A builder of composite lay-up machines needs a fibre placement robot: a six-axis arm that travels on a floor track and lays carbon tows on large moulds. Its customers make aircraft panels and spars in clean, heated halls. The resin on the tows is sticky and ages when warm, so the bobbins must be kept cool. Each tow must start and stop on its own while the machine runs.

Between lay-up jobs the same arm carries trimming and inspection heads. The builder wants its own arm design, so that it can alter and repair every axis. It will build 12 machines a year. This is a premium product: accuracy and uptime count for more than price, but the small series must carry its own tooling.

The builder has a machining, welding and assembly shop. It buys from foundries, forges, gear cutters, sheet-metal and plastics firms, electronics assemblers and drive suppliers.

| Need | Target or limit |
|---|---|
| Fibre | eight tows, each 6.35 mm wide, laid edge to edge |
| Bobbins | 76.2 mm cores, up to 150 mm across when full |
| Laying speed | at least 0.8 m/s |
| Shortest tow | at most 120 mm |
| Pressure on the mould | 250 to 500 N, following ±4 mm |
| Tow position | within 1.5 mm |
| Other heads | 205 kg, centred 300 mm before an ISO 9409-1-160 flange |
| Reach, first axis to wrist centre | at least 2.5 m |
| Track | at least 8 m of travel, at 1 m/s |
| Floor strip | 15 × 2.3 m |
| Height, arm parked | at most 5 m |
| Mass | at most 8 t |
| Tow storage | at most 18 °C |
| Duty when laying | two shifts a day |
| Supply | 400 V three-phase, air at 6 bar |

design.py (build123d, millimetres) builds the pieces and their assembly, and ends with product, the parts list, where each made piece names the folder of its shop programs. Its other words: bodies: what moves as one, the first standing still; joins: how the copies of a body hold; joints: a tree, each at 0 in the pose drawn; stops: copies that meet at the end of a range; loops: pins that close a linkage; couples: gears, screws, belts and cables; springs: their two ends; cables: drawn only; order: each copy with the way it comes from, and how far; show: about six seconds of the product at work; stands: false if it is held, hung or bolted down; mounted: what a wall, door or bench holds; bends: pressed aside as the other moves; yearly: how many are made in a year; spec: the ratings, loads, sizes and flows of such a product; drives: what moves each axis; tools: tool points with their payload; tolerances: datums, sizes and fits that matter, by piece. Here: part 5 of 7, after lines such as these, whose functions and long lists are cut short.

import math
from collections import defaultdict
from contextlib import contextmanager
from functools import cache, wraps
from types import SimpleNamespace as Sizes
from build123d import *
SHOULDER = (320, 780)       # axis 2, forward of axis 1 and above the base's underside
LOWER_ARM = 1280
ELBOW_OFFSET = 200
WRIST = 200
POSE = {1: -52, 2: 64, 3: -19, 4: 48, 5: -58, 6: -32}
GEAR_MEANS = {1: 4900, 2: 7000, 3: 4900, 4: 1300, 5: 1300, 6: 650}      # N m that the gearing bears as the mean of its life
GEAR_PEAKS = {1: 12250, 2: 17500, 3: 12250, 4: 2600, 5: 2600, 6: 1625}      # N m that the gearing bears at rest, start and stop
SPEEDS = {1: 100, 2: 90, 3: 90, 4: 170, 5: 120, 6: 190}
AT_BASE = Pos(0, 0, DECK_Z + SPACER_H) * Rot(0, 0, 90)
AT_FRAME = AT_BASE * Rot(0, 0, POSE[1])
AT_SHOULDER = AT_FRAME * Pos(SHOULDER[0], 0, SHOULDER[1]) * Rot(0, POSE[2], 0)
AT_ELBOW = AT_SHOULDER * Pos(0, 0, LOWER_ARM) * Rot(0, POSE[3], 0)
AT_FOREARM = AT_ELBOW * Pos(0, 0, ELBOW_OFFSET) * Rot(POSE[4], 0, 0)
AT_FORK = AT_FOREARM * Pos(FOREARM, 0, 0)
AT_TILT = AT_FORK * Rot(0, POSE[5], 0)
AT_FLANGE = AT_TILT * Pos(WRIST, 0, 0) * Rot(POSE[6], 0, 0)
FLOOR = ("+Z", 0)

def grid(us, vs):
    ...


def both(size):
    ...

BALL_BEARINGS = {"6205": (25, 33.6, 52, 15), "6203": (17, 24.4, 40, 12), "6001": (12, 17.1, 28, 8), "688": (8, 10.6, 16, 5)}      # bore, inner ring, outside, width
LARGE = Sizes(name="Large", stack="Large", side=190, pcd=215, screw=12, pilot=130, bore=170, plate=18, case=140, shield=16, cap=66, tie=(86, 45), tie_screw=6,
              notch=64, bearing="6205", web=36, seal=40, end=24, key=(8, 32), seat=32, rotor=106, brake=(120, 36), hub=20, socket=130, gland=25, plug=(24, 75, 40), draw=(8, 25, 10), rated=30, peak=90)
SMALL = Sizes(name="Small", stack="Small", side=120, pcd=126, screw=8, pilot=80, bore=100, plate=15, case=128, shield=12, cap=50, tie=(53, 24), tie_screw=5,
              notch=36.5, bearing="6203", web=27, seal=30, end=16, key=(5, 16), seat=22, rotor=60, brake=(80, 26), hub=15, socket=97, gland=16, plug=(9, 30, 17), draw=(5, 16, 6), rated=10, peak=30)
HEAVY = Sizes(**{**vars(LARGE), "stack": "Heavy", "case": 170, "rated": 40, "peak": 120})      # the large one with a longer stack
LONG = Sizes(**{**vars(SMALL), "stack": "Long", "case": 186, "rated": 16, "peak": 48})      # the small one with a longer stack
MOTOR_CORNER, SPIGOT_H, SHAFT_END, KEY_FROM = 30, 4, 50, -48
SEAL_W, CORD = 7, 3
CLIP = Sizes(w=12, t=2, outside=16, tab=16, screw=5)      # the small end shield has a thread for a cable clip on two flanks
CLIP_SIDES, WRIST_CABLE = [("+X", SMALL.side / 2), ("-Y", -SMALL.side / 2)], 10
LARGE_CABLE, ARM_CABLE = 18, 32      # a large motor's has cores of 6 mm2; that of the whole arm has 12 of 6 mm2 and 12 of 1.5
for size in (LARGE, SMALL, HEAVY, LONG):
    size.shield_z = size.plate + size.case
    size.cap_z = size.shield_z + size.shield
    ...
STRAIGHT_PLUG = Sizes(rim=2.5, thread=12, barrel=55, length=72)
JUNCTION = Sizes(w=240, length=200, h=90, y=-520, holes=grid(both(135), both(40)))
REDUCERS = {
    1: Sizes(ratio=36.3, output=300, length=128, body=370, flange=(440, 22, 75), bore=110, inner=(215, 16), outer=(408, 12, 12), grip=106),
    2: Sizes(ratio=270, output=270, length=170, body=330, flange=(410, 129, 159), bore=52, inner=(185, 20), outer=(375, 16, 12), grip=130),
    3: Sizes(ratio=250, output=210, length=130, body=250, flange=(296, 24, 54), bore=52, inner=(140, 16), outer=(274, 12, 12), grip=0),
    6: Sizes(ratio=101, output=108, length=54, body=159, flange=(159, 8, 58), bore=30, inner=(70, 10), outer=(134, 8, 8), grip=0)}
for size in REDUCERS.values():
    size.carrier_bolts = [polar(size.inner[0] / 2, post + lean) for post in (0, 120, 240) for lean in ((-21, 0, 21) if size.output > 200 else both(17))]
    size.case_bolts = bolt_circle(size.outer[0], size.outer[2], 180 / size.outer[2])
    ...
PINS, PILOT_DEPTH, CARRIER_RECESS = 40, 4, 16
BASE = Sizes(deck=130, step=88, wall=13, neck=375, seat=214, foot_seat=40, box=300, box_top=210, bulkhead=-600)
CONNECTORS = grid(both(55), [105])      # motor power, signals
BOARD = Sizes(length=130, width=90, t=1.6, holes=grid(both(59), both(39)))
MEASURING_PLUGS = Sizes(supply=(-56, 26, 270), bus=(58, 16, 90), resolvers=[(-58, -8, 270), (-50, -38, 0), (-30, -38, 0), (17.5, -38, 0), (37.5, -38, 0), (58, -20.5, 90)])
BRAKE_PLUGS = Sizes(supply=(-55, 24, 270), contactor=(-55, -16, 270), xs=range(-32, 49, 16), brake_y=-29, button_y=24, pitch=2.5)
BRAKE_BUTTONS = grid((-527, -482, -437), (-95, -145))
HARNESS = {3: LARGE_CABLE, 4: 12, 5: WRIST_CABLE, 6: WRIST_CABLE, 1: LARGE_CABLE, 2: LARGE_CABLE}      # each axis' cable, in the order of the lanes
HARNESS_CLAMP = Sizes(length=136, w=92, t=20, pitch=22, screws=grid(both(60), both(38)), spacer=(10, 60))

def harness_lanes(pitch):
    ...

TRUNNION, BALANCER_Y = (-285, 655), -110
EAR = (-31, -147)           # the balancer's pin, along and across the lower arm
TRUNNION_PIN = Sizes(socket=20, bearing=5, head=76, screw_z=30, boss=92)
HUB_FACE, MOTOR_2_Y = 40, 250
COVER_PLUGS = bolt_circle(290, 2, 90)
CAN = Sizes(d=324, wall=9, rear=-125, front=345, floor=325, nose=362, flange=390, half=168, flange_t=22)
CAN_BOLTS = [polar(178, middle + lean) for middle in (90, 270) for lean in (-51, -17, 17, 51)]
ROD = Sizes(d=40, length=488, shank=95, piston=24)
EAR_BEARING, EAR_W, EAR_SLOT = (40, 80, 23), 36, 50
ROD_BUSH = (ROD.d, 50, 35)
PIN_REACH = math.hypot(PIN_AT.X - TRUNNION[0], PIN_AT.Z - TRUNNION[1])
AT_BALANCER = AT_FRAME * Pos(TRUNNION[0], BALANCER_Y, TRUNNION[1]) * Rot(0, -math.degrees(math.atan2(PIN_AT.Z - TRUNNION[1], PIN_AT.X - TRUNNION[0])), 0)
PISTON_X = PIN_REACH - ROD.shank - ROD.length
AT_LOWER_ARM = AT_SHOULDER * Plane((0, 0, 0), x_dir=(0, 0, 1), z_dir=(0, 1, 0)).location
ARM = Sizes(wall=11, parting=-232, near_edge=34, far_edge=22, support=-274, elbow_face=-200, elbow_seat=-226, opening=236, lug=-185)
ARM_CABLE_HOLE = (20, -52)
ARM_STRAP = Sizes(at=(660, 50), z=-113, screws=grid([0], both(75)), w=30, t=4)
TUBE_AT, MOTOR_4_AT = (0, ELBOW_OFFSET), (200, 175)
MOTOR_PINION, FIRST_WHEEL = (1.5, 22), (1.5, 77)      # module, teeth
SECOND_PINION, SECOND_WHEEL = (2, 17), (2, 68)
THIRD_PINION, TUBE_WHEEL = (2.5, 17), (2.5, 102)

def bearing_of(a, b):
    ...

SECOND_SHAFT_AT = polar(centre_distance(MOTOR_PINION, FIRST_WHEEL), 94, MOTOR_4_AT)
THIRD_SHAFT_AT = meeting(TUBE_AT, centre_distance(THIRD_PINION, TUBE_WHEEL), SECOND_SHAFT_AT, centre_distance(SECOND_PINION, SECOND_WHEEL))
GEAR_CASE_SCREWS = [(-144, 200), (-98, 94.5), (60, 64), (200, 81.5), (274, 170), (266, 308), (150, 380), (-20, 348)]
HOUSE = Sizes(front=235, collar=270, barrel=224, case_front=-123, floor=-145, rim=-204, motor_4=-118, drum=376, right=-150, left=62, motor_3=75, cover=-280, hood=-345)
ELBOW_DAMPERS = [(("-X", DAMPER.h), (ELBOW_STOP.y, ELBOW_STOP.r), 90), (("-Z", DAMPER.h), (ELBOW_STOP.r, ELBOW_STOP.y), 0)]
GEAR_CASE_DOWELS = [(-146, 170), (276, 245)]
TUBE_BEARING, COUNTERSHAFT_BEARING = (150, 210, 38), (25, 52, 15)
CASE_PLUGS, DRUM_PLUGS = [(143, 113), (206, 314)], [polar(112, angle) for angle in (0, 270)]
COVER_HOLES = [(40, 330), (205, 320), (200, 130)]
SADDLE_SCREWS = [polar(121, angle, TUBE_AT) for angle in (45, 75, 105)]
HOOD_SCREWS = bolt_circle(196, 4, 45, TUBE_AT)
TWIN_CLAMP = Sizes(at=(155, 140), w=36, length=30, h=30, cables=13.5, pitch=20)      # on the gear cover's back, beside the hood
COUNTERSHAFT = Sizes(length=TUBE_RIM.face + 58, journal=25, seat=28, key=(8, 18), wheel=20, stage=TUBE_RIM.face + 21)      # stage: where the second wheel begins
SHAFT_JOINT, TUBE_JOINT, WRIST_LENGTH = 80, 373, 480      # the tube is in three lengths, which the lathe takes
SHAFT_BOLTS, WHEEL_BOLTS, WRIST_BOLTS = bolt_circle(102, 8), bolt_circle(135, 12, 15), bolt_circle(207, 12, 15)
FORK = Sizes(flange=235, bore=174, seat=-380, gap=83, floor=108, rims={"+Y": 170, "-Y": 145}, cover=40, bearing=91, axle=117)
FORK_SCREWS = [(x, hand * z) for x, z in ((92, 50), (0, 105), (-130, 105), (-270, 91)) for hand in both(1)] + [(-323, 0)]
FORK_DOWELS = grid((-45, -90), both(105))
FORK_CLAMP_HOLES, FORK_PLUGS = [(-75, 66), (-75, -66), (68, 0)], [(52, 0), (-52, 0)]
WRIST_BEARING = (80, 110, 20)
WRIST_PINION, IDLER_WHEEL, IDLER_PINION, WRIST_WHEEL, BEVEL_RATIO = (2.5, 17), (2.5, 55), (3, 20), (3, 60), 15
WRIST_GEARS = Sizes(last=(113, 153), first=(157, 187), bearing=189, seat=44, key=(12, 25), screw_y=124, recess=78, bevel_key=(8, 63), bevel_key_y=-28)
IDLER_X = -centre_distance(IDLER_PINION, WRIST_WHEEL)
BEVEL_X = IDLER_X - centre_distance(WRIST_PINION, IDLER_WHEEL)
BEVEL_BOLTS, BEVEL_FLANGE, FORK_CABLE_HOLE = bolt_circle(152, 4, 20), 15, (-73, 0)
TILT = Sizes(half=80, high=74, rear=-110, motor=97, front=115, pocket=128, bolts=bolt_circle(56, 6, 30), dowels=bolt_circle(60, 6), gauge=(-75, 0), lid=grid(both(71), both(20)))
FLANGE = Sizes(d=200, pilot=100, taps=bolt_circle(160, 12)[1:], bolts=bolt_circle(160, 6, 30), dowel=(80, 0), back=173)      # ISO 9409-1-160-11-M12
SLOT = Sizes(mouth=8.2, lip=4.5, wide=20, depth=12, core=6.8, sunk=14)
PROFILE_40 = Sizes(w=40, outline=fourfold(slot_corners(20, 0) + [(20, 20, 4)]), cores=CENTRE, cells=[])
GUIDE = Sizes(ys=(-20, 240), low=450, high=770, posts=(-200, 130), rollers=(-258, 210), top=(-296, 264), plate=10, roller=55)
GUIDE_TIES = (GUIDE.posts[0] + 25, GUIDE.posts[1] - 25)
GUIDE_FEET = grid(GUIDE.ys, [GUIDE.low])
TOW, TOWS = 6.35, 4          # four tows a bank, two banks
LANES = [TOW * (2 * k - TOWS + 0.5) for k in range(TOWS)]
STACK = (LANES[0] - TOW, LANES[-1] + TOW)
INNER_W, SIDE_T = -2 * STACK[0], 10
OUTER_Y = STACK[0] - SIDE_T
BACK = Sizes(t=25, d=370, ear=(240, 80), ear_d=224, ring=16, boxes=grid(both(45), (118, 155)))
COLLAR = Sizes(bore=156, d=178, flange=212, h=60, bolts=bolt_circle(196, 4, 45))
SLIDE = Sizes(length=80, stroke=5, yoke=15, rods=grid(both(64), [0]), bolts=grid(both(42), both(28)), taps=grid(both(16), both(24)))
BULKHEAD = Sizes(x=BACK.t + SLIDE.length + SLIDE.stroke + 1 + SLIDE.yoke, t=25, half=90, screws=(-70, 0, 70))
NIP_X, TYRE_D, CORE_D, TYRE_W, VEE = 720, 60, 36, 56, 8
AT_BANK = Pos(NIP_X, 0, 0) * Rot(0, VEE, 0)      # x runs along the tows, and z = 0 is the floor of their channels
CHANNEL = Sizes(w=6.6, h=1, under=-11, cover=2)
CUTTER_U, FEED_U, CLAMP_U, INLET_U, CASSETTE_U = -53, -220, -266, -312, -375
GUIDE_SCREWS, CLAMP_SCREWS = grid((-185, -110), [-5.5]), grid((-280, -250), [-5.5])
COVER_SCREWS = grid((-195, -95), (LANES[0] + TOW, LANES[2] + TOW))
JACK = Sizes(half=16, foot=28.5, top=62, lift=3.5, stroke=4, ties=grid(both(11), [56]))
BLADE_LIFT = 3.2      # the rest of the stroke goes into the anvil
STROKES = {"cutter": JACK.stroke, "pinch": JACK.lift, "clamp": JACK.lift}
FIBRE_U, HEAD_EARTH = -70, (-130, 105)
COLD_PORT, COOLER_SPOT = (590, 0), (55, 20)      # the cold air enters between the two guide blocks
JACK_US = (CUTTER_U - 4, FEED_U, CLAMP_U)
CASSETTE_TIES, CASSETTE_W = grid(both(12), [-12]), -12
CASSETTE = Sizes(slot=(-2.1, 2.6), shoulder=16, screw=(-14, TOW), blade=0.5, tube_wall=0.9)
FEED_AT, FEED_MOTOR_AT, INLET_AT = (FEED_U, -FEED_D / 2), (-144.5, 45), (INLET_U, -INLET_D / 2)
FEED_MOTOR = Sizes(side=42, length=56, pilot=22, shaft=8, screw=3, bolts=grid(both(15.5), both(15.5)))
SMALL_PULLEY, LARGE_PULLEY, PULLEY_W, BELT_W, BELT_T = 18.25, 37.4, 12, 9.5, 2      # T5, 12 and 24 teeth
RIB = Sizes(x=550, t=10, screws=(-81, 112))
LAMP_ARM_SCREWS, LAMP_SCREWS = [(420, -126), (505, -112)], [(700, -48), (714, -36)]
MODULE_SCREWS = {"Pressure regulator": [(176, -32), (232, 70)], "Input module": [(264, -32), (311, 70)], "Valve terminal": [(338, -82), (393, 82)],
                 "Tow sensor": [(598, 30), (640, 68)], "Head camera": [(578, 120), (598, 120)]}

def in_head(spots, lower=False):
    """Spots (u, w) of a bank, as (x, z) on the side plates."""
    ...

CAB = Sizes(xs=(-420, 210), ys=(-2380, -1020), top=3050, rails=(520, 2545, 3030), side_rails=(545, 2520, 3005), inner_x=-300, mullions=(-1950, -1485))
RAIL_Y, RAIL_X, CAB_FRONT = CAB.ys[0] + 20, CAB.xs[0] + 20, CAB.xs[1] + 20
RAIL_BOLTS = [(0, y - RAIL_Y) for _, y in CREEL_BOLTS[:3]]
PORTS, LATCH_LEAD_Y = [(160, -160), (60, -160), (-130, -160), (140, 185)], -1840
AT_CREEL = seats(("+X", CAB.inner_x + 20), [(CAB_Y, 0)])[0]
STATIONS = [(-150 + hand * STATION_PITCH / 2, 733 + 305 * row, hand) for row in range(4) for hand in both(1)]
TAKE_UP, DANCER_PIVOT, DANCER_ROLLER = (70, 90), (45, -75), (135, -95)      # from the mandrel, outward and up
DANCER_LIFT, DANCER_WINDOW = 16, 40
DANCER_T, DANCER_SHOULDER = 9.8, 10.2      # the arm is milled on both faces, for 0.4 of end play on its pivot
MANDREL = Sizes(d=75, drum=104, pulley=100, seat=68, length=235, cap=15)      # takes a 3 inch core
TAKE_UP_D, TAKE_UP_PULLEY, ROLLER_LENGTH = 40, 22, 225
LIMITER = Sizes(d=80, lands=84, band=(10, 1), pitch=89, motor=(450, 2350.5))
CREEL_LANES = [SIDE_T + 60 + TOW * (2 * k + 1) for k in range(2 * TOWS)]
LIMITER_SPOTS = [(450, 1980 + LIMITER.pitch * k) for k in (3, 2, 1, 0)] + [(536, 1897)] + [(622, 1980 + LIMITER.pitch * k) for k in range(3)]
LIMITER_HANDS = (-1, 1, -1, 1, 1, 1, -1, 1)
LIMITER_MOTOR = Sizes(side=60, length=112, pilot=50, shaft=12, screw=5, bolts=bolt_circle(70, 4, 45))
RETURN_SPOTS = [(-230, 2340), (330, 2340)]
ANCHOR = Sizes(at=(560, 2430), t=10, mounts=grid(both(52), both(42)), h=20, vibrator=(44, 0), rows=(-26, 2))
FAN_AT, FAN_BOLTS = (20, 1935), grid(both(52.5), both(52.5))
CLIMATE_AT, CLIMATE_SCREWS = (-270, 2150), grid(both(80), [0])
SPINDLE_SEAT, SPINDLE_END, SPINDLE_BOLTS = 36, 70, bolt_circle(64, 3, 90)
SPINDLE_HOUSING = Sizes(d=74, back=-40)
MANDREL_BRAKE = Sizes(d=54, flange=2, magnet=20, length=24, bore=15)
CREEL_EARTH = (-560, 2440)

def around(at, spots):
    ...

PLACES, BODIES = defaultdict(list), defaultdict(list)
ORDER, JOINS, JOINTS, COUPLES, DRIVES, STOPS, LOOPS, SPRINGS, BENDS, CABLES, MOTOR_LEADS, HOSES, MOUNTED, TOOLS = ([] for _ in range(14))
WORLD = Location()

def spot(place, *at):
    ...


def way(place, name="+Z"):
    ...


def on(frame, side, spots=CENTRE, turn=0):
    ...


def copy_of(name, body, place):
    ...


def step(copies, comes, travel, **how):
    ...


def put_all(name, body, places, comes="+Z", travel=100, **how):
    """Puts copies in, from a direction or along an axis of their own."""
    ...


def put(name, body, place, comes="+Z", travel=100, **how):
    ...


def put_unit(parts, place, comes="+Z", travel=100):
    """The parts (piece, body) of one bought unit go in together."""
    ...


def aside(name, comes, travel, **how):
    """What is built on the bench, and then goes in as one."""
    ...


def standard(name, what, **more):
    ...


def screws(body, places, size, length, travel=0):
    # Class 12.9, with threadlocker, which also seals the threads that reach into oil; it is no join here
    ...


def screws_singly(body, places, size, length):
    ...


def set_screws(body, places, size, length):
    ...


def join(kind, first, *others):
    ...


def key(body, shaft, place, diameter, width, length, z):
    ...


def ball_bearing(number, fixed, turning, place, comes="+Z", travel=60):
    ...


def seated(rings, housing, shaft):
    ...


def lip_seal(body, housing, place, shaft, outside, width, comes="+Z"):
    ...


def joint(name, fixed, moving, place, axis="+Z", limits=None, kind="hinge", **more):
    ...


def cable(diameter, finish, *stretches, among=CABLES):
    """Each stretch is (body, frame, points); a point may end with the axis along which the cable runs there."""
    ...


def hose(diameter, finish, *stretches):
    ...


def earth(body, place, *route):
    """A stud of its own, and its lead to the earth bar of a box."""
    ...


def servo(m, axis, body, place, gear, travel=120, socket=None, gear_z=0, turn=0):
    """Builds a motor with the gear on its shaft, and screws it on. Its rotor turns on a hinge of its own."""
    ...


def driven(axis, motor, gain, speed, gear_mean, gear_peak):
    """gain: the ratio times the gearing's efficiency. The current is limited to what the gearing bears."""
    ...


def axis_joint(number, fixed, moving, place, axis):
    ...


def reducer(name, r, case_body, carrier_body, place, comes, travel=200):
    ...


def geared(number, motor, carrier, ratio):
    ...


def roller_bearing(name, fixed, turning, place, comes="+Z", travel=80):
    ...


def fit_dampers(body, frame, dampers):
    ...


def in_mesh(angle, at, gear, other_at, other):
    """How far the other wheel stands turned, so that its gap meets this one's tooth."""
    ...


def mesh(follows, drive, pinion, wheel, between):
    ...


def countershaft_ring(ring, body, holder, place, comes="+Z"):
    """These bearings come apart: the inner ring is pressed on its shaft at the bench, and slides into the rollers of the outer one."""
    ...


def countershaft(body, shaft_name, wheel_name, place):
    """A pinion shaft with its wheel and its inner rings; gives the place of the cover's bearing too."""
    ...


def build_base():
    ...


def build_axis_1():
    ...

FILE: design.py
def build_axis_2():
    r, frame = REDUCERS[2], "Turning frame-1"
    put("Lower arm", "lower arm", AT_LOWER_ARM, way(AT_FRAME * Rot(0, 10, 0)), 900)
    strap = AT_LOWER_ARM * Pos(*ARM_STRAP.at, ARM_STRAP.z)
    put("Arm strap", "lower arm", strap)
    screws("lower arm", on(strap, ("+Z", ARM_STRAP.t), ARM_STRAP.screws), 8, 20)
    place = AT_LOWER_ARM * Pos(0, 0, HUB_FACE - PILOT_DEPTH)
    carrier = reducer("Shoulder", r, "frame", "lower arm", place, "+Z")
    PLACES["Shoulder reducer case"][0] = on(AT_FRAME, ("+Y", HUB_FACE - PILOT_DEPTH), [SHOULDER])[0]
    screws("lower arm", on(place, ("+Z", r.grip), r.carrier_bolts), 20, 160)
    cover = on(AT_FRAME, ("+Y", MOTOR_2_Y - 55), [SHOULDER])[0]
    put("Shoulder cover", "frame", cover)
    screws("frame", on(cover, ("+Z", 25), r.case_bolts), 16, 80)
    put_all("Oil plug", "frame", on(cover, ("+Z", 38), COVER_PLUGS))
    motor = servo(HEAVY, "axis 2", "frame", on(AT_FRAME, ("+Y", MOTOR_2_Y), [SHOULDER], 180)[0], "Shoulder input gear")
    hub = on(AT_LOWER_ARM, ("-Z", ARM.support))[0]
    with aside("support shaft", way(hub), 120):
        shaft = put("Support shaft", "lower arm", hub)
        seated(roller_bearing("Support", "frame", "lower arm", hub * Pos(0, 0, 21), "-Z"), frame, shaft)
    screws("lower arm", [hub * Pos(0, 0, 56)], 16, 110)
    axis_joint(2, "frame", "lower arm", AT_SHOULDER, "+Y")
    geared(2, motor, carrier, r.ratio)
    return motor


def build_balancer():
    along = AT_BALANCER * Rot(0, 90, 0)
    ear = on(AT_BALANCER, ("-Y", 0), [(PIN_REACH, 0)])[0]
    with aside("balancer", way(AT_BALANCER, "-X"), 700, path=[[60 * v for v in way(AT_BALANCER, "+Z")], [0, 0, 700]]):
        can = put("Balancer can", "balancer", AT_BALANCER)
        join("press", put("Rod bush", "balancer", along * Pos(0, 0, CAN.nose - ROD_BUSH[2])), can)
        springs = [put(name, "balancer", along * Pos(0, 0, PISTON_X), "-Z", 500) for name in ("Outer spring", "Inner spring", "Core spring")]
        with aside("piston", way(along, "-Z"), 650):
            put("Balancer rod", "balancer rod", along * Pos(0, 0, PISTON_X))
            put("Balancer piston", "balancer rod", along * Pos(0, 0, PISTON_X), "-Z")
            put(standard("Bolt M24x55", "ISO4017 M24x55"), "balancer rod", on(along, ("-Z", PISTON_X - ROD.piston))[0])
        put("Rod stud", "balancer rod", along * Pos(0, 0, PIN_REACH - ROD.shank + 29))
        link = put("Link ear", "balancer rod", ear, "+X")
        outer, inner = roller_bearing("Ear", "balancer rod", "lower arm", ear * Pos(0, 0, -EAR_BEARING[2] / 2))
        join("press", outer, link)
        put("Balancer cover", "balancer", AT_BALANCER * Pos(CAN.rear, 0, 0), "-X")
        screws("balancer", on(AT_BALANCER, ("-X", CAN.rear - 16), CAN_BOLTS), 10, 35)
    for hand, side in zip(("left", "right"), on(AT_BALANCER, ("+Y", CAN.half)) + on(AT_BALANCER, ("-Y", -CAN.half))):
        with aside(f"{hand} trunnion", way(side), 100):
            pin = join("press", put("Trunnion pin", "balancer", side), can)
            seated(roller_bearing("Trunnion", "frame", "balancer", side * Pos(0, 0, TRUNNION_PIN.bearing), "-Z"), "Turning frame-1", pin)
        screws("balancer", [side * Pos(0, 0, TRUNNION_PIN.screw_z)], 8, 60, 90)
    join("press", inner, put("Ear pin", "lower arm", on(AT_LOWER_ARM, ("-Z", BALANCER_Y + EAR_SLOT / 2), [EAR])[0], travel=160))
    joint("balancer swing", "frame", "balancer", AT_BALANCER, "+Y")
    joint("balancer stroke", "balancer", "balancer rod", AT_BALANCER, "+X", (-102, 57), "slide")
    LOOPS.append({"between": ["balancer rod", "lower arm"], "at": spot(ear, 0, 0, 0), "axis": way(ear)})
    SPRINGS.extend({"copy": copy, "from": ["balancer", spot(along, 0, 0, CAN.floor)], "to": ["balancer rod", spot(along, 0, 0, PISTON_X)]} for copy in springs)


def build_axis_3():
    r, place = REDUCERS[3], AT_LOWER_ARM * Pos(LOWER_ARM, 0, ARM.elbow_face - PILOT_DEPTH)
    with aside("arm housing", way(place), 300):
        put("Arm housing", "arm housing", AT_ELBOW)
        carrier = reducer("Elbow", r, "arm housing", "lower arm", place, "-Z")
        PLACES["Elbow reducer case"][0] = case = on(AT_ELBOW, ("+Y", ARM.elbow_face - PILOT_DEPTH))[0]
        screws("arm housing", on(case, ("-Z", r.flange[1]), r.case_bolts), 12, 50)
        fit_dampers("arm housing", AT_ELBOW, ELBOW_DAMPERS)
        put_all("Oil plug", "arm housing", on(AT_ELBOW, ("+Y", HOUSE.left), DRUM_PLUGS) + on(AT_ELBOW, ("+X", HOUSE.case_front), CASE_PLUGS))
    screws("lower arm", on(place, ("-Z", ARM.elbow_seat - ARM.elbow_face + PILOT_DEPTH), r.carrier_bolts), 16, 45)
    motor = servo(LARGE, "axis 3", "arm housing", on(AT_ELBOW, ("+Y", HOUSE.motor_3))[0], "Elbow input gear", 420)
    axis_joint(3, "lower arm", "arm housing", AT_ELBOW, "+Y")
    geared(3, motor, carrier, -r.ratio)
    return motor

def build_axis_4():
    # Shims set the preload of the taper roller bearings, here and in the wrist; they are left out
    housing = ("arm housing", "Arm housing-1")
    case, tube = on(AT_ELBOW, ("+X", 0))[0], on(AT_FOREARM, ("+X", 0))[0]
    front = roller_bearing("Tube", "arm housing", "forearm", tube * Pos(0, 0, HOUSE.front - 17 - TUBE_BEARING[2]))
    lip_seal(*housing, tube * Pos(0, 0, HOUSE.front - 15), 180, TUBE_BEARING[1], 15)
    seated(front, housing[1], put("Front shaft", "forearm", tube, travel=200))
    with aside("rear shaft", way(tube, "-Z"), 320):
        shaft = put("Rear shaft", "forearm", tube)
        seated(roller_bearing("Tube", "arm housing", "forearm", tube * Pos(0, 0, HOUSE.floor), "-Z"), housing[1], shaft)
    screws("forearm", on(tube, ("-Z", 40), SHAFT_BOLTS), 10, 60, 320)
    for at in (SECOND_SHAFT_AT, THIRD_SHAFT_AT):
        countershaft_ring("outer", *housing, case * Pos(*at, HOUSE.floor), "-Z")
    wheel = put("Tube wheel", "forearm", tube, "-Z")
    screws("forearm", on(tube, ("-Z", -170), WHEEL_BOLTS), 8, 40)
    join("press", put("Arm cable tube", "forearm", tube, "-Z"), wheel)
    third = in_mesh(POSE[4], TUBE_AT, TUBE_WHEEL, THIRD_SHAFT_AT, THIRD_PINION)
    second = in_mesh(third, THIRD_SHAFT_AT, SECOND_WHEEL, SECOND_SHAFT_AT, SECOND_PINION)
    first = in_mesh(second, SECOND_SHAFT_AT, FIRST_WHEEL, MOTOR_4_AT, MOTOR_PINION)
    shafts = []
    for body, names, at, angle in (("axis 4 second shaft", ("Second shaft", "First wheel"), SECOND_SHAFT_AT, second), ("axis 4 third shaft", ("Third shaft", "Second wheel"), THIRD_SHAFT_AT, third)):
        shafts.append(countershaft(body, *names, case * Pos(*at, HOUSE.floor + 15) * Rot(0, 0, angle) * Rot(180, 0, 0)))
        joint(body, "arm housing", body, case * Pos(*at, HOUSE.floor))
    countershaft_ring("inner", "axis 4 second shaft", shafts[0][0], shafts[0][2])      # goes on warm, once the second wheel has passed its journal
    join("press", housing[1], *put_all("Cover dowel", "arm housing", on(AT_ELBOW, ("-X", HOUSE.rim + 12), GEAR_CASE_DOWELS)))
    with aside("gear cover", way(AT_ELBOW, "-X"), 100):
        cover = put("Gear cover", "arm housing", AT_ELBOW, "-X")
        for _, _, top in shafts:
            countershaft_ring("outer", "arm housing", cover, top, "-Z")
    screws("arm housing", on(AT_ELBOW, ("-X", HOUSE.cover + 21), GEAR_CASE_SCREWS), 8, 70)
    lip_seal("arm housing", cover, tube * Pos(0, 0, HOUSE.cover), 70, 90, 10, "-Z")
    clamp = on(AT_ELBOW, ("-X", HOUSE.cover), [TWIN_CLAMP.at])[0]
    put("Twin clamp", "arm housing", clamp)
    screws("arm housing", [clamp * Pos(0, 0, TWIN_CLAMP.h)], 6, 40)
    hood = case * Pos(*TUBE_AT, HOUSE.cover) * Rot(0, 180, 0)
    put("Cable hood", "arm housing", hood)
    screws("arm housing", on(AT_ELBOW, ("-X", HOUSE.cover - 8), HOOD_SCREWS), 6, 20)
    put("Oil plug", "arm housing", on(AT_ELBOW, ("-X", HOUSE.cover), COVER_HOLES[2:])[0])
    motor = servo(LONG, "axis 4", "arm housing", case * Pos(*MOTOR_4_AT, HOUSE.motor_4), "Motor pinion", gear_z=-SHAFT_END, turn=first)
    put("Forearm tube", "forearm", tube)
    screws("forearm", on(tube, ("+Z", TUBE_JOINT + 28), SHAFT_BOLTS), 10, 40, 320)
    axis_joint(4, "arm housing", "forearm", AT_FOREARM, "+X")
    ratio = mesh("axis 4 third shaft", "axis 4", THIRD_PINION, TUBE_WHEEL, [shafts[1][0], wheel])
    ratio *= mesh("axis 4 second shaft", "axis 4 third shaft", SECOND_PINION, SECOND_WHEEL, [shafts[0][0], shafts[1][1]])
    ratio *= mesh("axis 4 rotor", "axis 4 second shaft", MOTOR_PINION, FIRST_WHEEL, [motor.gear, shafts[0][1]])
    driven("axis 4", motor, 0.94 * ratio, SPEEDS[4], GEAR_MEANS[4], GEAR_PEAKS[4])
    return motor


def build_axis_6():
    r, place = REDUCERS[6], on(AT_FLANGE, ("-X", FLANGE.back - WRIST))[0]
    put("Tilt housing", "tilt housing", AT_TILT)
    motor = servo(SMALL, "axis 6", "tilt housing", on(AT_TILT, ("-X", TILT.motor), turn=180)[0], "Flange input gear", 280, socket="Straight socket")
    lid = on(AT_TILT, ("-X", TILT.rear))[0]
    put("Tilt lid", "tilt housing", lid)
    screws("tilt housing", on(lid, ("+Z", 2), TILT.lid), 4, 10)
    carrier = reducer("Flange", r, "tilt housing", "flange", place, "-Z")
    PLACES["Flange reducer case"][0] = case = on(AT_TILT, ("-X", FLANGE.back))[0]
    screws("tilt housing", on(case, ("-Z", r.flange[1] + 12), r.case_bolts), 8, 50)
    face = on(AT_FLANGE, ("+X", 0))[0]
    put("Tool flange", "flange", face)
    screws("flange", on(face, ("+Z", -18.5), r.carrier_bolts), 10, 25)
    axis_joint(6, "tilt housing", "flange", AT_FLANGE, "+X")
    geared(6, motor, carrier, -r.ratio)
    TOOLS.append({"on": "Tool flange-1", "at": spot(face, 0, 0, 0), "payload_kg": 205})
    return motor


def build_wrist():
    g, cheek = WRIST_GEARS, on(AT_FORK, ("+Y", 0))[0]
    third = in_mesh(POSE[5], (0, 0), WRIST_WHEEL, (IDLER_X, 0), IDLER_PINION)
    bevel = cheek * Pos(BEVEL_X, 0, 0) * Rot(0, 0, in_mesh(third, (IDLER_X, 0), IDLER_WHEEL, (BEVEL_X, 0), WRIST_PINION))
    axis_joint(5, "forearm", "tilt housing", AT_TILT, "+Y")
    with aside("wrist", way(AT_FORK, "+X"), 250):
        fork = put("Wrist fork", "forearm", AT_FORK)
        for plug in on(AT_FORK, ("-Y", FORK.gap + 1), FORK_CLAMP_HOLES) + on(AT_FORK, ("+X", -142), FORK_PLUGS):      # the cheek's oil is filled and drained from the gap
            set_screws("forearm", [plug], 10, 10)
        scoop = math.degrees(math.atan2(38, 43))
        join("glue", fork, *put_all("Wrist damper", "forearm", [AT_FORK * Rot(turn, 0, 0) * Pos(-185, 0, 98) * Rot(0, scoop, 0) * Pos(16, 0, 0) for turn in (0, 180)]))
        crown = step([copy_of("Bevel gearbox", "forearm", AT_FORK), copy_of("Crown wheel", "wrist pinion", bevel)], way(AT_FORK, "-X"), 350)[1]
        screws("forearm", on(AT_FORK, ("-X", FORK.seat - BEVEL_FLANGE), BEVEL_BOLTS), 8, 30, 130)
        seat_5 = on(AT_FORK, ("-X", FORK.seat - BEVEL_FLANGE), turn=-90)[0]
        motor_5 = servo(SMALL, "axis 5", "forearm", seat_5, "Bevel pinion", 300)
        clips = [on(seat_5, side, [(-CLIP.tab, SMALL.shield_z + SMALL.shield / 2)])[0] for side in CLIP_SIDES]
        put_all("Cable clip", "forearm", clips, travel=20)
        screws("forearm", [clip * Pos(0, 0, CLIP.t) for clip in clips], CLIP.screw, 12)
        with aside("tilt housing", way(AT_FORK, "+X"), 300):
            motor_6 = build_axis_6()
        hubs, low = [], FORK.floor - COUNTERSHAFT_BEARING[2]
        countershaft_ring("outer", "forearm", fork, cheek * Pos(IDLER_X, 0, low))
        join("press", "Tilt housing-1", *put_all("Dowel", "tilt housing", on(AT_TILT, ("+Y", TILT.pocket / 2), TILT.dowels), travel=120))
        for name, side, seat, length in (("Wrist wheel", "+Y", g.screw_y, 60), ("Wrist axle", "-Y", FORK.axle, 55)):
            place = on(AT_TILT, (side, 0))[0]
            lip_seal("forearm", fork, place * Pos(0, 0, FORK.bearing - SEAL_W - 0.5), WRIST_BEARING[0], 100, SEAL_W)
            with aside(name.lower(), way(place), 100):
                hubs.append(put(name, "tilt housing", place))
                seated(roller_bearing("Wrist", "forearm", "tilt housing", place * Pos(0, 0, FORK.bearing), "-Z"), fork, hubs[-1])
            screws("tilt housing", on(place, ("+Z", seat), TILT.bolts), 12, length)
        put("Straight plug", "tilt housing", on(AT_TILT, ("-Y", -SMALL.side / 2 - STRAIGHT_PLUG.rim))[0])
        lip_seal("forearm", fork, bevel * Pos(0, 0, FORK.floor - SEAL_W - 1), 30, 40, SEAL_W)
        with aside("wrist pinion", way(cheek), 220):
            pinion = put("Wrist pinion shaft", "wrist pinion", bevel)
            key("wrist pinion", pinion, bevel, COUNTERSHAFT.journal, *g.bevel_key, g.bevel_key_y)
            countershaft_ring("inner", "wrist pinion", pinion, bevel * Pos(0, 0, g.bearing))
        join("press", pinion, crown)
        join("press", put("Wrist grommet", "forearm", on(AT_FORK, ("-Y", -FORK.floor), [(BEVEL_X, 0)])[0]), fork)
        third_place = cheek * Pos(IDLER_X, 0, 0) * Rot(0, 0, third)
        with aside("wrist third shaft", way(cheek), 120):
            shaft = put("Wrist third shaft", "wrist third shaft", third_place)
            key("wrist third shaft", shaft, third_place, g.seat, *g.key, g.first[0] + 3)
            wheel = join("press", put("Wrist second wheel", "wrist third shaft", third_place * Pos(0, 0, g.first[0])), shaft)
            countershaft_ring("inner", "wrist third shaft", shaft, third_place * Pos(0, 0, low), "-Z")
            countershaft_ring("inner", "wrist third shaft", shaft, third_place * Pos(0, 0, g.bearing))
        join("press", fork, *put_all("Cover dowel", "forearm", on(AT_FORK, ("+Y", FORK.rims["+Y"] - 12), FORK_DOWELS)))
        gear_side, cable_side = on(AT_FORK, ("+Y", FORK.rims["+Y"])) + on(AT_FORK, ("-Y", -FORK.rims["-Y"]))
        with aside("wrist gear cover", way(cheek), 100):
            cover = put("Wrist cover", "forearm", gear_side)
            for x in (IDLER_X, BEVEL_X):
                countershaft_ring("outer", "forearm", cover, cheek * Pos(x, 0, g.bearing), "-Z")
        put("Wrist cover", "forearm", cable_side)
        for side in (gear_side, cable_side):
            screws("forearm", on(side, ("+Z", 13), FORK_SCREWS), 6, 25)
    screws_singly("forearm", on(AT_FORK, ("-X", -WRIST_LENGTH - 22), WRIST_BOLTS), 12, 40)
    joint("wrist third shaft", "forearm", "wrist third shaft", cheek * Pos(IDLER_X, 0, 0))
    joint("wrist pinion", "forearm", "wrist pinion", bevel)
    ratio = mesh("wrist third shaft", "axis 5", IDLER_PINION, WRIST_WHEEL, [shaft, hubs[0]]) * mesh("wrist pinion", "wrist third shaft", WRIST_PINION, IDLER_WHEEL, [pinion, wheel])
    COUPLES.append({"follows": "axis 5 rotor", "drive": "wrist pinion", "ratio": BEVEL_RATIO, "between": [motor_5.gear, crown], "unit": True})
    driven("axis 5", motor_5, 0.9 * BEVEL_RATIO * ratio, SPEEDS[5], GEAR_MEANS[5], GEAR_PEAKS[5])
    return motor_5, motor_6


LANE = LARGE_CABLE + 1
HARNESS_LANES, SOCKET_BACK = harness_lanes(LANE), BASE.bulkhead + 21
BASE_LOOP = [((-325, -55, 60), -30, -20), ((-135, -190, 30), -10, -5), ((-18, -135, 22), 55, 5)]      # the slack loop's middle, with heading and climb
HOOD_LOOP = Sizes(x=-324, z=90, bend=60)      # the wrist's cables hang in a half circle under the hood, rise into its mouth and bend onto axis 4


def lay_harness(motors):
    """One hybrid cable a motor (power, brake, resolver), side by side from the base's sockets. It is robot cable, made for a torsion of 360 degrees a metre each way."""
    # Axis 1 twists the whole length between the two harness clamps, which lies as a slack loop in the base and rises through the cable tube.
    # Axis 4 twists the whole length between the twin clamp and the clips on motor 5. Nothing else holds these lengths: they are greased, and roll
    # in their bends. Each cable is clamped untwisted with its axis at the middle of its range.
    # The ties that hold the bundle to the lower arm and to the arm housing's outside are left out
    def lane(points, du, dv, across="yz"):
        return [(x + du * (across[0] == "x"), y + du * (across[0] == "y") + dv * (across[1] == "y"), z + dv * (across[1] == "z"), *more) for x, y, z, *more in points]

    def plugged(number, body):
        return body, motors[number].plug, [(0, 0, 45, "-Z"), (0, 0, 0, "-Z")]

    base_clamp, frame_clamp = PLACES["Harness clamp"]
    for number, (du, dv) in HARNESS_LANES.items():
        grip = harness_lanes(HARNESS_CLAMP.pitch)[number]
        route = [("carriage", AT_BASE, lane([(SOCKET_BACK, *CONNECTORS[0], "+X")], du, dv)), ("carriage", base_clamp, [(*grip, z, "+Z") for z in (0, HARNESS_CLAMP.t)])]
        route += [("carriage", AT_BASE * Pos(*at) * Rot(0, 0, heading) * Rot(0, -climb, 0), [(0, *grip, "+X")]) for at, heading, climb in BASE_LOOP]
        route.append(("frame", frame_clamp, [(*grip, z, "+Z") for z in (0, HARNESS_CLAMP.t)]))
        if number < 3:
            route.append(("frame", AT_FRAME, [(-95, 10 - dv, 495 + dv, "-X"), (-195, 25 - dv, 455 + dv), (-262, 85, 448 + dv, "+Y"), (-230, 190, 490 + 2 * dv)]))
            route.append(("frame", AT_FRAME, [(-259, 214, 680, "+Z"), (-199, 214, 745, "+X")] if number == 1 else [(-170, 330, 600), (0, 480, 730), (140, 560, 780, "+X")]))
            cable(HARNESS[number], "black rubber", *route, plugged(number, "frame"))
            continue
        du += LANE / 2
        route.append(("frame", AT_FRAME, [(70 - du, -10 - dv, 505 + du)] + lane([(160, -50, 555)], du, dv)))
        route.append(("lower arm", AT_LOWER_ARM, lane([(-110, *ARM_CABLE_HOLE, "+X"), (-50, *ARM_CABLE_HOLE, "+X"), (450, 60, -185), (800, 10, -245), (1090, -30, -290),
                                                         (1190, 10, -325), (1245, 115, -365), (1325, 215, -355), (1470, 225, -320)], du, dv)))
        route.append(("arm housing", AT_ELBOW, lane([(222, -250, 225), (170, -120, 335), (105, 0, 350, "+Y")], du, dv, "xz")))
        if number == 3:
            cable(HARNESS[3], "black rubber", *route, ("arm housing", AT_ELBOW, [(90, 190, 300), (65, 295, 250), (75, 350, 160), (119, 385, 60, "-Z")]), plugged(3, "arm housing"))
        elif number == 4:
            cable(HARNESS[4], "black rubber", *route, ("arm housing", AT_ELBOW, [(120, 180, 330), (110, 275, 225, "-Z")]), plugged(4, "arm housing"))
        else:
            c, clip = TWIN_CLAMP, PLACES["Cable clip"][number - 5]
            y, loop = math.copysign(c.pitch / 2, dv), HOOD_LOOP
            route.append(("arm housing", AT_ELBOW, lane([(40, 170, 300), (-110, 305, 250), (-265, 315, 235), (-305, 220, 230)], 0, dv)
                          + [(HOUSE.cover - c.cables, c.at[0] - y, z, "-Z") for z in (c.at[1] + c.length / 2, c.at[1] - c.length / 2, loop.z)]))
            route.append(("arm housing", AT_ELBOW, [(loop.x + 15, c.at[0] / 2, loop.z - c.at[0] / 2 + y, "-Y"), (loop.x, y, loop.z, "+Z"),
                                                    (loop.x, y, ELBOW_OFFSET - loop.bend, "+Z"), (loop.x + loop.bend, y, ELBOW_OFFSET, "+X")]))
            route.append(("forearm", clip * Pos(CLIP.tab, 60, SMALL.plug[0] - 4) * Rot(-18, 0, 0), [(0, 0, 0, "-Y")]))
            route.append(("forearm", clip, [(CLIP.tab, 0, SMALL.plug[0], "-Y")]))
            if number == 5:
                cable(WRIST_CABLE, "black rubber", *route, ("forearm", motors[5].plug, [(0, 0, 0, "-Z")]))
            else:
                cable(WRIST_CABLE, "black rubber", *route, ("forearm", AT_FORK, [(-400, -72, 0, "+X"), (-350, -72, 0, "+X"), (BEVEL_X - 40, -54, 0, "+X"), (BEVEL_X, -98, 0, "-Y"),
                                                                               (-150, -150, 0, "+X"), (-32, -160, 0, "+X")]),
                      ("tilt housing", PLACES["Straight plug"][0], [(0, 0, STRAIGHT_PLUG.length, "-Z")]))
    for (y, z), diameter in zip(CONNECTORS, (ARM_CABLE, 18)):
        cable(diameter, "black rubber", ("carriage", AT_BASE, [(BASE.bulkhead - 93, y, z, "-X"), (-800, 1.4 * y, -30, "-Z"), (JUNCTION.y - JUNCTION.length / 2, 1.4 * y, -125, "+X")]))


def wire_boards():
    """Each hybrid cable is opened behind the power socket; its brake and resolver pairs go on to the boards."""
    def lead(diameter, finish, board, plug, socket, du, dv):
        cable(diameter, finish, ("carriage", board, [(*plug[:2], z, "+Z") for z in (BOARD.t, 25)]),
              ("carriage", AT_BASE, [(SOCKET_BACK + 20, socket[0] + du, 160, "-Z"), (SOCKET_BACK, socket[0] + du, socket[1] + dv, "-X")]))

    (power, signals), measuring, release = CONNECTORS, PLACES["Measuring board"][0], PLACES["Brake release board"][0]
    lead(5, "grey rubber", measuring, MEASURING_PLUGS.supply, signals, 10, 10)
    lead(5, "#6b3f8f rubber", measuring, MEASURING_PLUGS.bus, signals, 10, -10)
    lead(7, "grey rubber", release, BRAKE_PLUGS.supply, signals, -10, 10)
    lead(7, "grey rubber", release, BRAKE_PLUGS.contactor, signals, -10, -10)
    for number, (resolver, u, (x, y)) in enumerate(zip(MEASURING_PLUGS.resolvers, BRAKE_PLUGS.xs, BRAKE_BUTTONS), 1):
        lead(5, "green rubber", measuring, resolver, power, *HARNESS_LANES[number])
        lead(5, "grey rubber", release, (u, BRAKE_PLUGS.brake_y), power, *HARNESS_LANES[number])
        for pin, finish in enumerate(("black rubber", "red rubber")):
            cable(2, finish, ("carriage", release, [(u + pin * BRAKE_PLUGS.pitch, BRAKE_PLUGS.button_y, z, "+Z") for z in (BOARD.t, 20)]),
                  ("carriage", AT_BASE, [(x + 8 * pin - 4, y, BASE.box_top - 20, "+Z")]))


def build_arm():
    build_base()
    motors = {1: build_axis_1(), 2: build_axis_2()}
    build_balancer()
    motors[3], motors[4] = build_axis_3(), build_axis_4()
    motors[5], motors[6] = build_wrist()
    lay_harness(motors)
    wire_boards()


def fastened(body, place, section, side, spots):
    """The sunk screws that pass through a profile into the ends of others."""
    return screws(body, on(place, (side, (section.w / 2 - SLOT.sunk) * (-1 if side[0] == "-" else 1)), spots), 8, {40: 45, 44: 50, 80: 90}[section.w])


def idler(name, label, fixed, place, comes="+Z", travel=100):
    """A roller that turns freely."""
    joint(label, fixed, label, place)
    return put(name, label, place, comes, travel)


def build_sleeve_guide():
    body, foot = "arm housing", ("+Z", GUIDE.low + 20)
    with aside("sleeve guide", way(AT_ELBOW), 200):
        bottoms = on(AT_ELBOW, ("+X", HOUSE.cover), GUIDE_FEET)
        tops = on(AT_ELBOW, ("+X", GUIDE.top[0]), grid(GUIDE.ys, [GUIDE.high]))
        put_all("Guide bottom rail", body, bottoms)
        put_all("Guide post", body, on(AT_ELBOW, foot, grid(GUIDE.posts, GUIDE.ys)))
        for k, place in enumerate(on(AT_ELBOW, foot, grid(GUIDE.rollers, GUIDE.ys))):
            put("Guide axle", body, place)
            idler("Guide roller", f"guide roller {k + 1}", body, place, travel=300)
        put_all("Guide top rail", body, tops, "+Y")
        for rails, side, x0 in ((bottoms, "-Y", HOUSE.cover), (tops, "+Y", GUIDE.top[0])):
            for rail in rails:
                fastened(body, rail, PROFILE_40, side, [(0, x - x0) for x in GUIDE.posts + GUIDE.rollers])
        ties = grid(GUIDE_TIES, [GUIDE.high])
        put_all("Guide tie", body, on(AT_ELBOW, ("+Y", GUIDE.ys[0] + 20), ties), way(AT_ELBOW, "+X"), 50)
        screws(body, on(AT_ELBOW, ("-Y", GUIDE.ys[0] - 20), ties) + on(AT_ELBOW, ("+Y", GUIDE.ys[1] + 20), ties), 8, 60)
        put("Rear saddle", body, on(AT_ELBOW, ("+X", HOUSE.cover - GUIDE.plate))[0], "-Z")
        put("Front saddle", body, on(AT_ELBOW, ("+X", HOUSE.front))[0])
        rear, front = ("-X", HOUSE.cover - GUIDE.plate), ("+X", HOUSE.front + GUIDE.plate)
        screws(body, on(AT_ELBOW, rear, GUIDE_FEET) + on(AT_ELBOW, front, GUIDE_FEET), 8, 25)
    screws(body, on(AT_ELBOW, rear, COVER_HOLES[:2]) + on(AT_ELBOW, front, SADDLE_SCREWS), 10, 25)


def small_servo(name, body, place, kind="Feed motor", m=FEED_MOTOR, pulley="Small pulley"):
    """A motor behind a plate, with its pulley in front."""
    parts = put_unit([(kind, body), (kind + " rotor", name)], place, "-Z", 40)
    screws(body, on(place, ("+Z", SIDE_T), m.bolts), m.screw, 16)
    joint(name, body, name, place)
    return parts, join("press", put(pulley, name, place * Pos(0, 0, SIDE_T + 5), travel=20), parts[1])


def cassettes(body, place, bite):
    """A row of four on a plate; z stands off the plate. bite: how far the set screws stand into the slots."""
    for k in range(TOWS):
        put("Tube cassette", body, place * Pos(0, 0, 2 * TOW * k), travel=20)
    set_screws(body, on(place, ("+Y", CASSETTE.slot[1] - bite + 6), [(CASSETTE.screw[0], CASSETTE.screw[1] + 2 * TOW * k) for k in range(TOWS)]), 3, 6)
    screws(body, on(place, ("+Z", 2 * TOW * TOWS), CASSETTE_TIES), 4, 60)


def fit_jacks(bank, k):
    for work, u in zip(STROKES, JACK_US):
        for lane, y in enumerate(LANES):
            name, place = f"{work} {TOWS * k + lane + 1}", bank * Pos(u, y, 0)
            with aside(name, way(bank, "+Y"), 20):
                parts = put_unit([("Jack", "head"), ("Jack rod", name)], place)
                if work == "cutter":
                    BENDS.append([f"Cutter anvil-{k + 1}", put("Cutter blade", name, place * Pos(4, 0, BLADE_LIFT) * Rot(0, -90, 0), "-X", 10)])
                elif work == "clamp":
                    put("Clamp foot", name, place, "-Z", 10)
                else:
                    fork, wheel = put("Pinch fork", name, place, "-Z", 10), on(place, ("+Y", -6), [(0, 8 + JACK.lift)])[0]
                    rings = ball_bearing("688", name + " roller", name, wheel * Pos(0, 0, 3.5), "+X", 20)
                    join("press", put("Pinch pin", name, wheel, travel=15), fork, rings[1])
            joint(name, "head", name, place * Pos(0, 0, JACK.foot), "-Z", (0, STROKES[work]), "slide")
            if work == "pinch":
                joint(name + " roller", name, name + " roller", wheel)
            DRIVES.append({"joint": name, "by": parts, "rated": 100, "peak": 110, "speed": 500})
        screws("head", on(bank * Pos(u, 0, 0), ("+Y", STACK[1]), JACK.ties), 4, 60)


def fit_side_plate(k, bank):
    hand = 2 * k - 1
    plate = put(("Head right plate", "Head left plate")[k], "head", on(AT_FLANGE, ("-Y", (STACK[0], -OUTER_Y)[k]))[0])
    rib = AT_FLANGE * Pos(RIB.x + RIB.t * (1 - k), -hand * OUTER_Y, 0) * Rot(90, 90 * hand, 0)
    put("Head rib", "head", rib, "+X", 20)
    screws("head", on(rib, ("-X", -SIDE_T), grid(RIB.screws, [RIB.t / 2])), 5, 20)
    fit_jacks(bank, k)
    cassettes("head", on(bank, ("+Y", STACK[0]), [(CASSETTE_U, CASSETTE_W)])[0], CASSETTE.blade)      # the blades are fast, and the tubes float 20
    return plate


def build_head():
    build_sleeve_guide()
    face = on(AT_FLANGE, ("+X", 0))[0]
    halves = [AT_FLANGE * Rot(turn, 0, 0) for turn in (0, 180)]
    banks = [half * AT_BANK for half in halves]
    with aside("head back plate", way(face), 60):
        back = put("Head back plate", "flange", face)
        put("Centring ring", "flange", face * Pos(0, 0, -BACK.ring / 2), "-Z")
        join("press", put("Flange dowel", "flange", face * Pos(*FLANGE.dowel, -10), "-Z"), back)
        put("Sleeve collar", "flange", on(face, ("-Z", 0), [BACK.ear])[0])
        screws("flange", on(face * Pos(*BACK.ear, 0), ("+Z", BACK.t), COLLAR.bolts), 6, 35)
        for name, turn in (("Head terminal box", 0), ("Feed drive", 180)):
            put(name, "flange", face * Rot(0, 0, turn) * Pos(0, 0, BACK.t))
            screws("flange", on(face * Rot(0, 0, turn), ("-Z", 0), BACK.boxes), 6, 35)
        earth("flange", on(face, ("+Z", BACK.t), [HEAD_EARTH])[0], ("flange", face, [(-62, 120, BACK.t + 15, "+X")]))
    screws("flange", on(face, ("+Z", BACK.t - 13), FLANGE.bolts), 12, 30, 250)
    cylinder = put_unit([("Compliance cylinder", "flange"), ("Compliance yoke", "head")], face * Pos(0, 0, BACK.t), travel=250)
    screws("flange", on(face, ("+Z", BACK.t + SLIDE.length - 31), SLIDE.bolts), 8, 60, 120)
    joint("compliance", "flange", "head", face * Pos(0, 0, BACK.t + SLIDE.length / 2), "+Z", both(SLIDE.stroke), "slide")
    DRIVES.append({"joint": "compliance", "by": cylinder, "rated": 1000, "peak": 1180, "speed": 100})
    put("Head bulkhead", "head", face * Pos(0, 0, BULKHEAD.x), travel=150)
    screws("head", on(face, ("+Z", BULKHEAD.x + BULKHEAD.t - 9), SLIDE.taps), 8, 30)

    across, shafts, motors, far_rings = way(AT_FLANGE, "+Y"), [], {}, []
    feed_motor = [on(bank, ("+Y", -STACK[0]), [FEED_MOTOR_AT])[0] for bank in banks]
    with aside("head works", way(face), 150):
        right = fit_side_plate(0, banks[0])
        motors[1] = small_servo("feed motor 2", "head", feed_motor[1])
        for k, bank in enumerate(banks):
            with aside(f"guide bank {k + 1}", across, 70):
                join("glue", put("Guide block", "head", bank), put("Cutter anvil", "head", bank * Pos(CUTTER_U, 0, -3)))
                put("Channel cover", "head", bank * Pos(0, 0, CHANNEL.h))
                screws("head", on(bank, ("+Z", CHANNEL.h + CHANNEL.cover), COVER_SCREWS), 3, 8)
            put("Clamp block", "head", bank, across, 70)
            with aside(f"inlet pulleys {k + 1}", across, 70):
                put("Inlet axle", "head", on(bank, ("+Y", STACK[0]), [INLET_AT])[0])
                for y in reversed(LANES):
                    put("Inlet pulley", "head", on(bank, ("+Y", y), [INLET_AT])[0], "-Z", 60)
            name, middle = f"feed {k + 1}", on(AT_FLANGE, ("+Y", 0), in_head([FEED_AT], k))[0]
            near = ball_bearing("6001", "head", name, middle * Pos(0, 0, OUTER_Y + 1), "-Z", 20)
            shafts.append(put("Feed roller", name, on(bank, ("+Y", 0), [FEED_AT])[0], across))
            seated(near, right, shafts[k])
            far_rings.append(ball_bearing("6001", "head", name, middle * Pos(0, 0, 1 - STACK[0]), travel=30))
            joint(name, "head", name, on(bank, ("+Y", 0), [FEED_AT])[0])
        with aside("head left plate", across, 90):
            left = fit_side_plate(1, banks[1])
            motors[0] = small_servo("feed motor 1", "head", feed_motor[0])
        roller = on(AT_FLANGE, ("+Y", -TYRE_W / 2), [(NIP_X, TYRE_D / 2)])[0]
        with aside("compaction roller", way(face), 70):
            core = idler("Roller core", "compaction roller", "head", roller)
            join("glue", put("Roller tyre", "compaction roller", roller), core)
            rings = [ball_bearing("6001", "compaction roller", "head", roller * Pos(0, 0, z), comes) for z, comes in ((0, "-Z"), (TYRE_W - BALL_BEARINGS["6001"][3], "+Z"))]
            shaft = put("Roller axle", "head", roller * Pos(0, 0, (TYRE_W - INNER_W) / 2))
            for pair in rings:
                seated(pair, core, shaft)
        for side in (("-Y", OUTER_Y), ("+Y", -OUTER_Y)):
            screws("head", on(AT_FLANGE, side, [p for k in (0, 1) for p in in_head(GUIDE_SCREWS + CLAMP_SCREWS + [INLET_AT], k)]), 4, 20, 120)
            screws("head", on(AT_FLANGE, side, [(NIP_X, TYRE_D / 2)]), 6, 20)
        for k, bank in enumerate(banks):
            seated(far_rings[k], left, shafts[k])
            pulley = join("press", put("Large pulley", f"feed {k + 1}", on(bank, ("+Y", 5 - OUTER_Y), [FEED_AT])[0], travel=14), shafts[k])
            loop = put("Feed belt", "head", on(bank, ("-Y", 5 - OUTER_Y + (PULLEY_W + BELT_W) / 2))[0], in_place="threaded")
            COUPLES.append({"follows": f"feed motor {k + 1}", "drive": f"feed {k + 1}", "between": [motors[k][1], pulley], "belt": loop})
            DRIVES.append({"joint": f"feed {k + 1}", "by": motors[k][0], "rated": 0.48, "peak": 1.4, "speed": 4800})
    for side in (("-Y", OUTER_Y), ("+Y", -OUTER_Y)):
        screws("head", on(AT_FLANGE, side, grid([BULKHEAD.x + BULKHEAD.t / 2], BULKHEAD.screws)), 8, 25)
    put_all("Vortex cooler", "head", on(AT_FLANGE, ("-X", RIB.x), grid(both(COOLER_SPOT[0] - OUTER_Y), COOLER_SPOT[1:])), travel=15)
    for half, names in zip(halves, (MODULE_SCREWS, ["Valve terminal"])):
        for name in names:
            put(name, "head", on(half, ("-Y", OUTER_Y))[0])
            screws("head", on(half, ("-Y", OUTER_Y - 7), MODULE_SCREWS[name]), 4, 16)
    for y, comes, side in ((OUTER_Y, "+Z", ("-Y", OUTER_Y - 4)), (4 - OUTER_Y, "-Z", ("+Y", 4 - OUTER_Y))):
        put("Lamp arm", "head", on(AT_FLANGE, ("-Y", y))[0], comes)
        if comes == "+Z":
            put("Infrared lamp", "head", AT_FLANGE, "+Y")
        screws("head", on(AT_FLANGE, side, LAMP_ARM_SCREWS + LAMP_SCREWS), 4, 12)
    wire_head(halves, banks)

def wire_head(halves, banks):
    for k, (half, bank) in enumerate(zip(halves, banks)):
        for row, u in enumerate(JACK_US):
            for lane, y in enumerate(LANES):      # air, from each valve to its jack
                x, out, over = 345 + 12 * row, OUTER_Y - 20 - 12 * lane, 162 - 6 * row
                hose(3, "#b0392e plastic", ("head", half, [(x, out, 94, "+Z"), (x + 10, OUTER_Y, over, "+Y"), (x + 55, y, over, "+X")] + [(560, y, over - 12)] * (row == 0)),
                     ("head", bank, [(u - 4, y, JACK.top + 28), (u, y, JACK.top + 6, "-Z")]))
        for lane, y in enumerate(LANES):      # light guides, from the tow sensor to each channel
            hose(2.2, "black plastic", ("head", AT_FLANGE, [(643 + 4 * lane, OUTER_Y - 8 - 5 * k, 38, "-Z"), (643 + 4 * lane, OUTER_Y + 4, 24 - 48 * k, "+Y")]),
                 ("head", bank, [(FIBRE_U, y, CHANNEL.h, "-Z")]))
        u, w = FEED_MOTOR_AT
        cable(6, "#d9731a rubber", ("flange", AT_FLANGE, [(BACK.t + 215, 10 - 20 * k, -150, "+X")]),
              ("head", AT_FLANGE, [(420, -10, -176, "+X")] if k else [(285, 24, -100, "+Z"), (300, 24, 90, "+Z"), (420, 25, 134, "+X")]),
              ("head", bank, [(u - 25, 24, w + 62), (u, 15, w + FEED_MOTOR.side / 2, "-Z")]))
        hose(8, "#2f5fb0 plastic", ("flange", AT_FLANGE, [(BACK.t + 170, 100 * k - 50, 150, "+X")]), ("head", AT_FLANGE, [(300, 150 * k - 75, 135), (333, 180 * k - 90, 94, "-Z")]))
        cooler = (2 * k - 1) * (COOLER_SPOT[0] - OUTER_Y), COOLER_SPOT[1]
        hose(6, "#2f5fb0 plastic", ("head", AT_FLANGE, [(403, *cooler, "+X"), (RIB.x - 78, *cooler, "+X")]))
        hose(8, "black plastic", ("head", AT_FLANGE, [(RIB.x + RIB.t, *cooler, "+X")]), ("head", half, [(COLD_PORT[0], y, COLD_PORT[1], "+Y") for y in (OUTER_Y - 8, STACK[0])]))
        hose(6, "#2f5fb0 plastic", ("head", AT_FLANGE, [(166, -105, 25 * k, "-X")]), ("flange", AT_FLANGE, [(120 - 30 * k, -112, 25 * k, "-X"), (90 - 50 * k, -81, 25 * k, "+Y")]))
    box = BACK.t + 170
    hose(8, "#2f5fb0 plastic", ("flange", AT_FLANGE, [(box - 25, -62, 140, "-Y")]), ("head", AT_FLANGE, [(190, -100, 80, "-Z")]))      # air to the regulator
    for y, z, route in ((-55, 112, [(222, -62, 80, "-Z")]), (-50, 124, [(262, -58, 112), (285, -62, 80, "-Z")]), (-44, 136, [(310, -48, 122), (335, -50, 94, "-Z")]),
                        (44, 136, [(310, 48, 122), (335, 50, 94, "-Z")]), (-36, 160, [(330, -44, 174, "+X"), (569, -52, 160, "+X")]),
                        (-24, 160, [(330, -36, 180, "+X"), (520, -82, 156), (600, -82, 106), (625, -48, 80, "-Z")])):
        cable(5, "black rubber", ("flange", AT_FLANGE, [(box, y, z, "+X")]), ("head", AT_FLANGE, route))
    cable(8, "black rubber", ("flange", AT_FLANGE, [(60, -62, 130, "-Y"), (60, -140, 0, "-Z"), (60, -62, -140, "+Y")]))
    cable(7, "black rubber", ("flange", AT_FLANGE, [(80, -62, 130, "-Y"), (85, -150, 0, "-Z"), (200, -90, -190, "+X")]),
          ("head", AT_FLANGE, [(300, -50, -212, "+X"), (430, -34, -160), (600, -34, -116), (680, -34, -92), (700, -20, -60, "+Z")]))      # lamp: live, neutral and earth


def slot_nuts(places, comes, travel, name="Slot nut"):
    put_all(name, "carriage", places, comes, travel)


def end_screw(name, place, travel):
    put("Large washer", name, place * Pos(0, 0, SPINDLE_END), travel=travel)
    screws(name, [place * Pos(0, 0, SPINDLE_END + 1.2)], 5, 12, travel + 12)


def spindle(name, place, braked=False):
    housing, back = put("Spindle housing", "carriage", place, "-Z", 20), on(place, ("-Z", SPINDLE_HOUSING.back), turn=180)[0]
    rings = [ball_bearing("6001", "carriage", name, place * Pos(0, 0, z), comes, 20) for z, comes in ((SPINDLE_HOUSING.back, "-Z"), (2, "+Z"))]
    shaft = put("Spindle", name, place, "-Z", 115)
    for pair in rings:
        seated(pair, housing, shaft)
    if braked:
        join("press", put_unit([("Mandrel brake", "carriage"), ("Mandrel brake armature", name)], back, travel=30)[1], shaft)
    screws("carriage", on(back, ("+Z", MANDREL_BRAKE.flange * braked), SPINDLE_BOLTS), 5, 50)
    joint(name, "carriage", name, place)
    return shaft


def cantilever(roller, body, turning, place, thickness):
    put("Cantilever axle", body, place)
    screw = screws(body, on(place, ("-Z", -thickness)), 6, 25)[0]
    copy = put(roller, turning, place, travel=ROLLER_LENGTH + 5)
    put("Roller cap", body, place * Pos(0, 0, ROLLER_LENGTH), travel=20)
    return copy, screw


def build_creel_works():
    body, front = "carriage", ("+Z", SIDE_T)
    plate = put("Creel back plate", body, AT_CREEL)
    for rail in on(WORLD, ("+Y", RAIL_Y), grid([CAB.inner_x], CAB.side_rails[:2]), -90):
        put("Bolted rail", body, rail, "-Y")
        screws(body, on(rail, ("-Y", SLOT.sunk - 20), RAIL_BOLTS), 8, 35)
    for k, (u, v, hand) in enumerate(STATIONS, 1):
        place, name, dancer = AT_CREEL * Pos(u, v, 0), f"mandrel {k}", f"dancer {k}"
        shaft = spindle(name, place, braked=True)
        mandrel = join("press", put("Mandrel", name, place, travel=70), shaft)
        end_screw(name, place, 170)
        put("Mandrel bladder", name, place * Pos(0, 0, 60), travel=180)
        join("press", put("Mandrel cap", name, place * Pos(0, 0, MANDREL.length), travel=20), mandrel)
        take_up, pivot, roller = on(place, front, [(hand * du, dv) for du, dv in (TAKE_UP, DANCER_PIVOT, DANCER_ROLLER)])
        spool, _ = cantilever("Film take up", body, f"take-up {k}", take_up, SIDE_T)
        loop = put("Take up belt", body, place * Rot(0, 0, bearing_of((0, 0), (hand * TAKE_UP[0], TAKE_UP[1]))) * Pos(0, 0, 25), in_place="threaded")
        joint(f"take-up {k}", body, f"take-up {k}", take_up)
        COUPLES.append({"follows": f"take-up {k}", "drive": name, "between": [spool, mandrel], "belt": loop})
        with aside(dancer, way(place), 260):
            arm = put("Dancer arm", dancer, place * Pos(0, 0, SIDE_T + DANCER_SHOULDER / 2) * Rot(0, 90 - 90 * hand, 0))
            _, screw = cantilever("Dancer roller", dancer, dancer, roller * Pos(0, 0, (DANCER_SHOULDER + DANCER_T) / 2), DANCER_T)
        STOPS.extend([{"joint": dancer, "at": 0, "between": [arm, mandrel]}, {"joint": dancer, "at": DANCER_LIFT, "between": [screw, plate]}])
        put("Dancer pivot", body, pivot, travel=30)
        joint(dancer, body, dancer, pivot * Pos(0, 0, 5), "+Z" if hand > 0 else "-Z", (0, DANCER_LIFT))

    motor, driver = small_servo("limiter motor", body, AT_CREEL * Pos(*LIMITER.motor, 0), "Limiter motor", LIMITER_MOTOR, "Large pulley")
    pulleys = []
    for k, place in enumerate(on(AT_CREEL, FLOOR, LIMITER_SPOTS), 1):
        shaft = spindle(f"limiter {k}", place)
        pulleys.append(put("Large pulley", f"limiter {k}", place * Pos(0, 0, SIDE_T + 5), travel=60))
        join("press", shaft, pulleys[-1], put("Limiter cylinder", f"limiter {k}", place, travel=50))
        end_screw(f"limiter {k}", place, 170)
        put_all("Limiter band", f"limiter {k}", [place * Pos(0, 0, z - LIMITER.band[0] / 2) for z in CREEL_LANES], in_place="threaded")
    loop = put("Limiter belt", body, AT_CREEL * Pos(0, 0, SIDE_T + 5 + (PULLEY_W - BELT_W) / 2), in_place="threaded")
    for k, (pulley, hand) in enumerate(zip(pulleys, LIMITER_HANDS), 1):
        COUPLES.append({"follows": f"limiter {k}", "drive": "limiter motor", "between": [pulley, driver], "belt": loop, "crossed": hand < 0})
    DRIVES.append({"joint": "limiter motor", "by": motor, "rated": 1.3, "peak": 3.8, "speed": 1600})

    for place in on(AT_CREEL, front, RETURN_SPOTS):
        put("Return axle", body, place)
        put("Return spacer", body, place, travel=170)
        screws(body, on(place, ("-Z", -SIDE_T)), 5, 20)
        for k in range(2 * TOWS):
            put("Inlet pulley", body, place * Pos(0, 0, 60 + TOW * (2 * k + 1)), travel=110)
        put(standard("Washer M5", "ISO7089 M5"), body, place * Pos(0, 0, 60 + 4 * TOW * TOWS))
        screws(body, [place * Pos(0, 0, 61 + 4 * TOW * TOWS)], 5, 12)
    anchor = AT_CREEL * Pos(*ANCHOR.at, SIDE_T + ANCHOR.h)
    put_all("Rubber mount", body, on(anchor, ("+Z", -ANCHOR.h), ANCHOR.mounts))
    put("Anchor plate", body, anchor)
    screws(body, on(anchor, ("+Z", ANCHOR.t), ANCHOR.mounts), 6, 16)
    for place in on(anchor, ("+Z", ANCHOR.t), grid(ANCHOR.rows, [0]), -90):
        cassettes(body, place, CASSETTE.blade + CASSETTE.tube_wall)      # here the screws pin the tubes too
    put("Vibrator", body, anchor * Pos(*ANCHOR.vibrator, ANCHOR.t))
    earth(body, on(AT_CREEL, front, [CREEL_EARTH], 90)[0], (body, WORLD, [(sum(CAB.xs) / 2 + PORTS[2][0], CAB.ys[0] - 20, sum(CAB.side_rails[1:]) / 2 + PORTS[2][1], "-Y")]))
    put("Creel fan", body, AT_CREEL * Pos(*FAN_AT, SIDE_T))
    screws(body, on(AT_CREEL, ("+Z", SIDE_T + 38), around(FAN_AT, FAN_BOLTS)), 4, 45)
    put("Creel sensor unit", body, AT_CREEL * Pos(*CLIMATE_AT, SIDE_T))
    screws(body, on(AT_CREEL, ("-Z", 0), around(CLIMATE_AT, CLIMATE_SCREWS)), 5, 20)
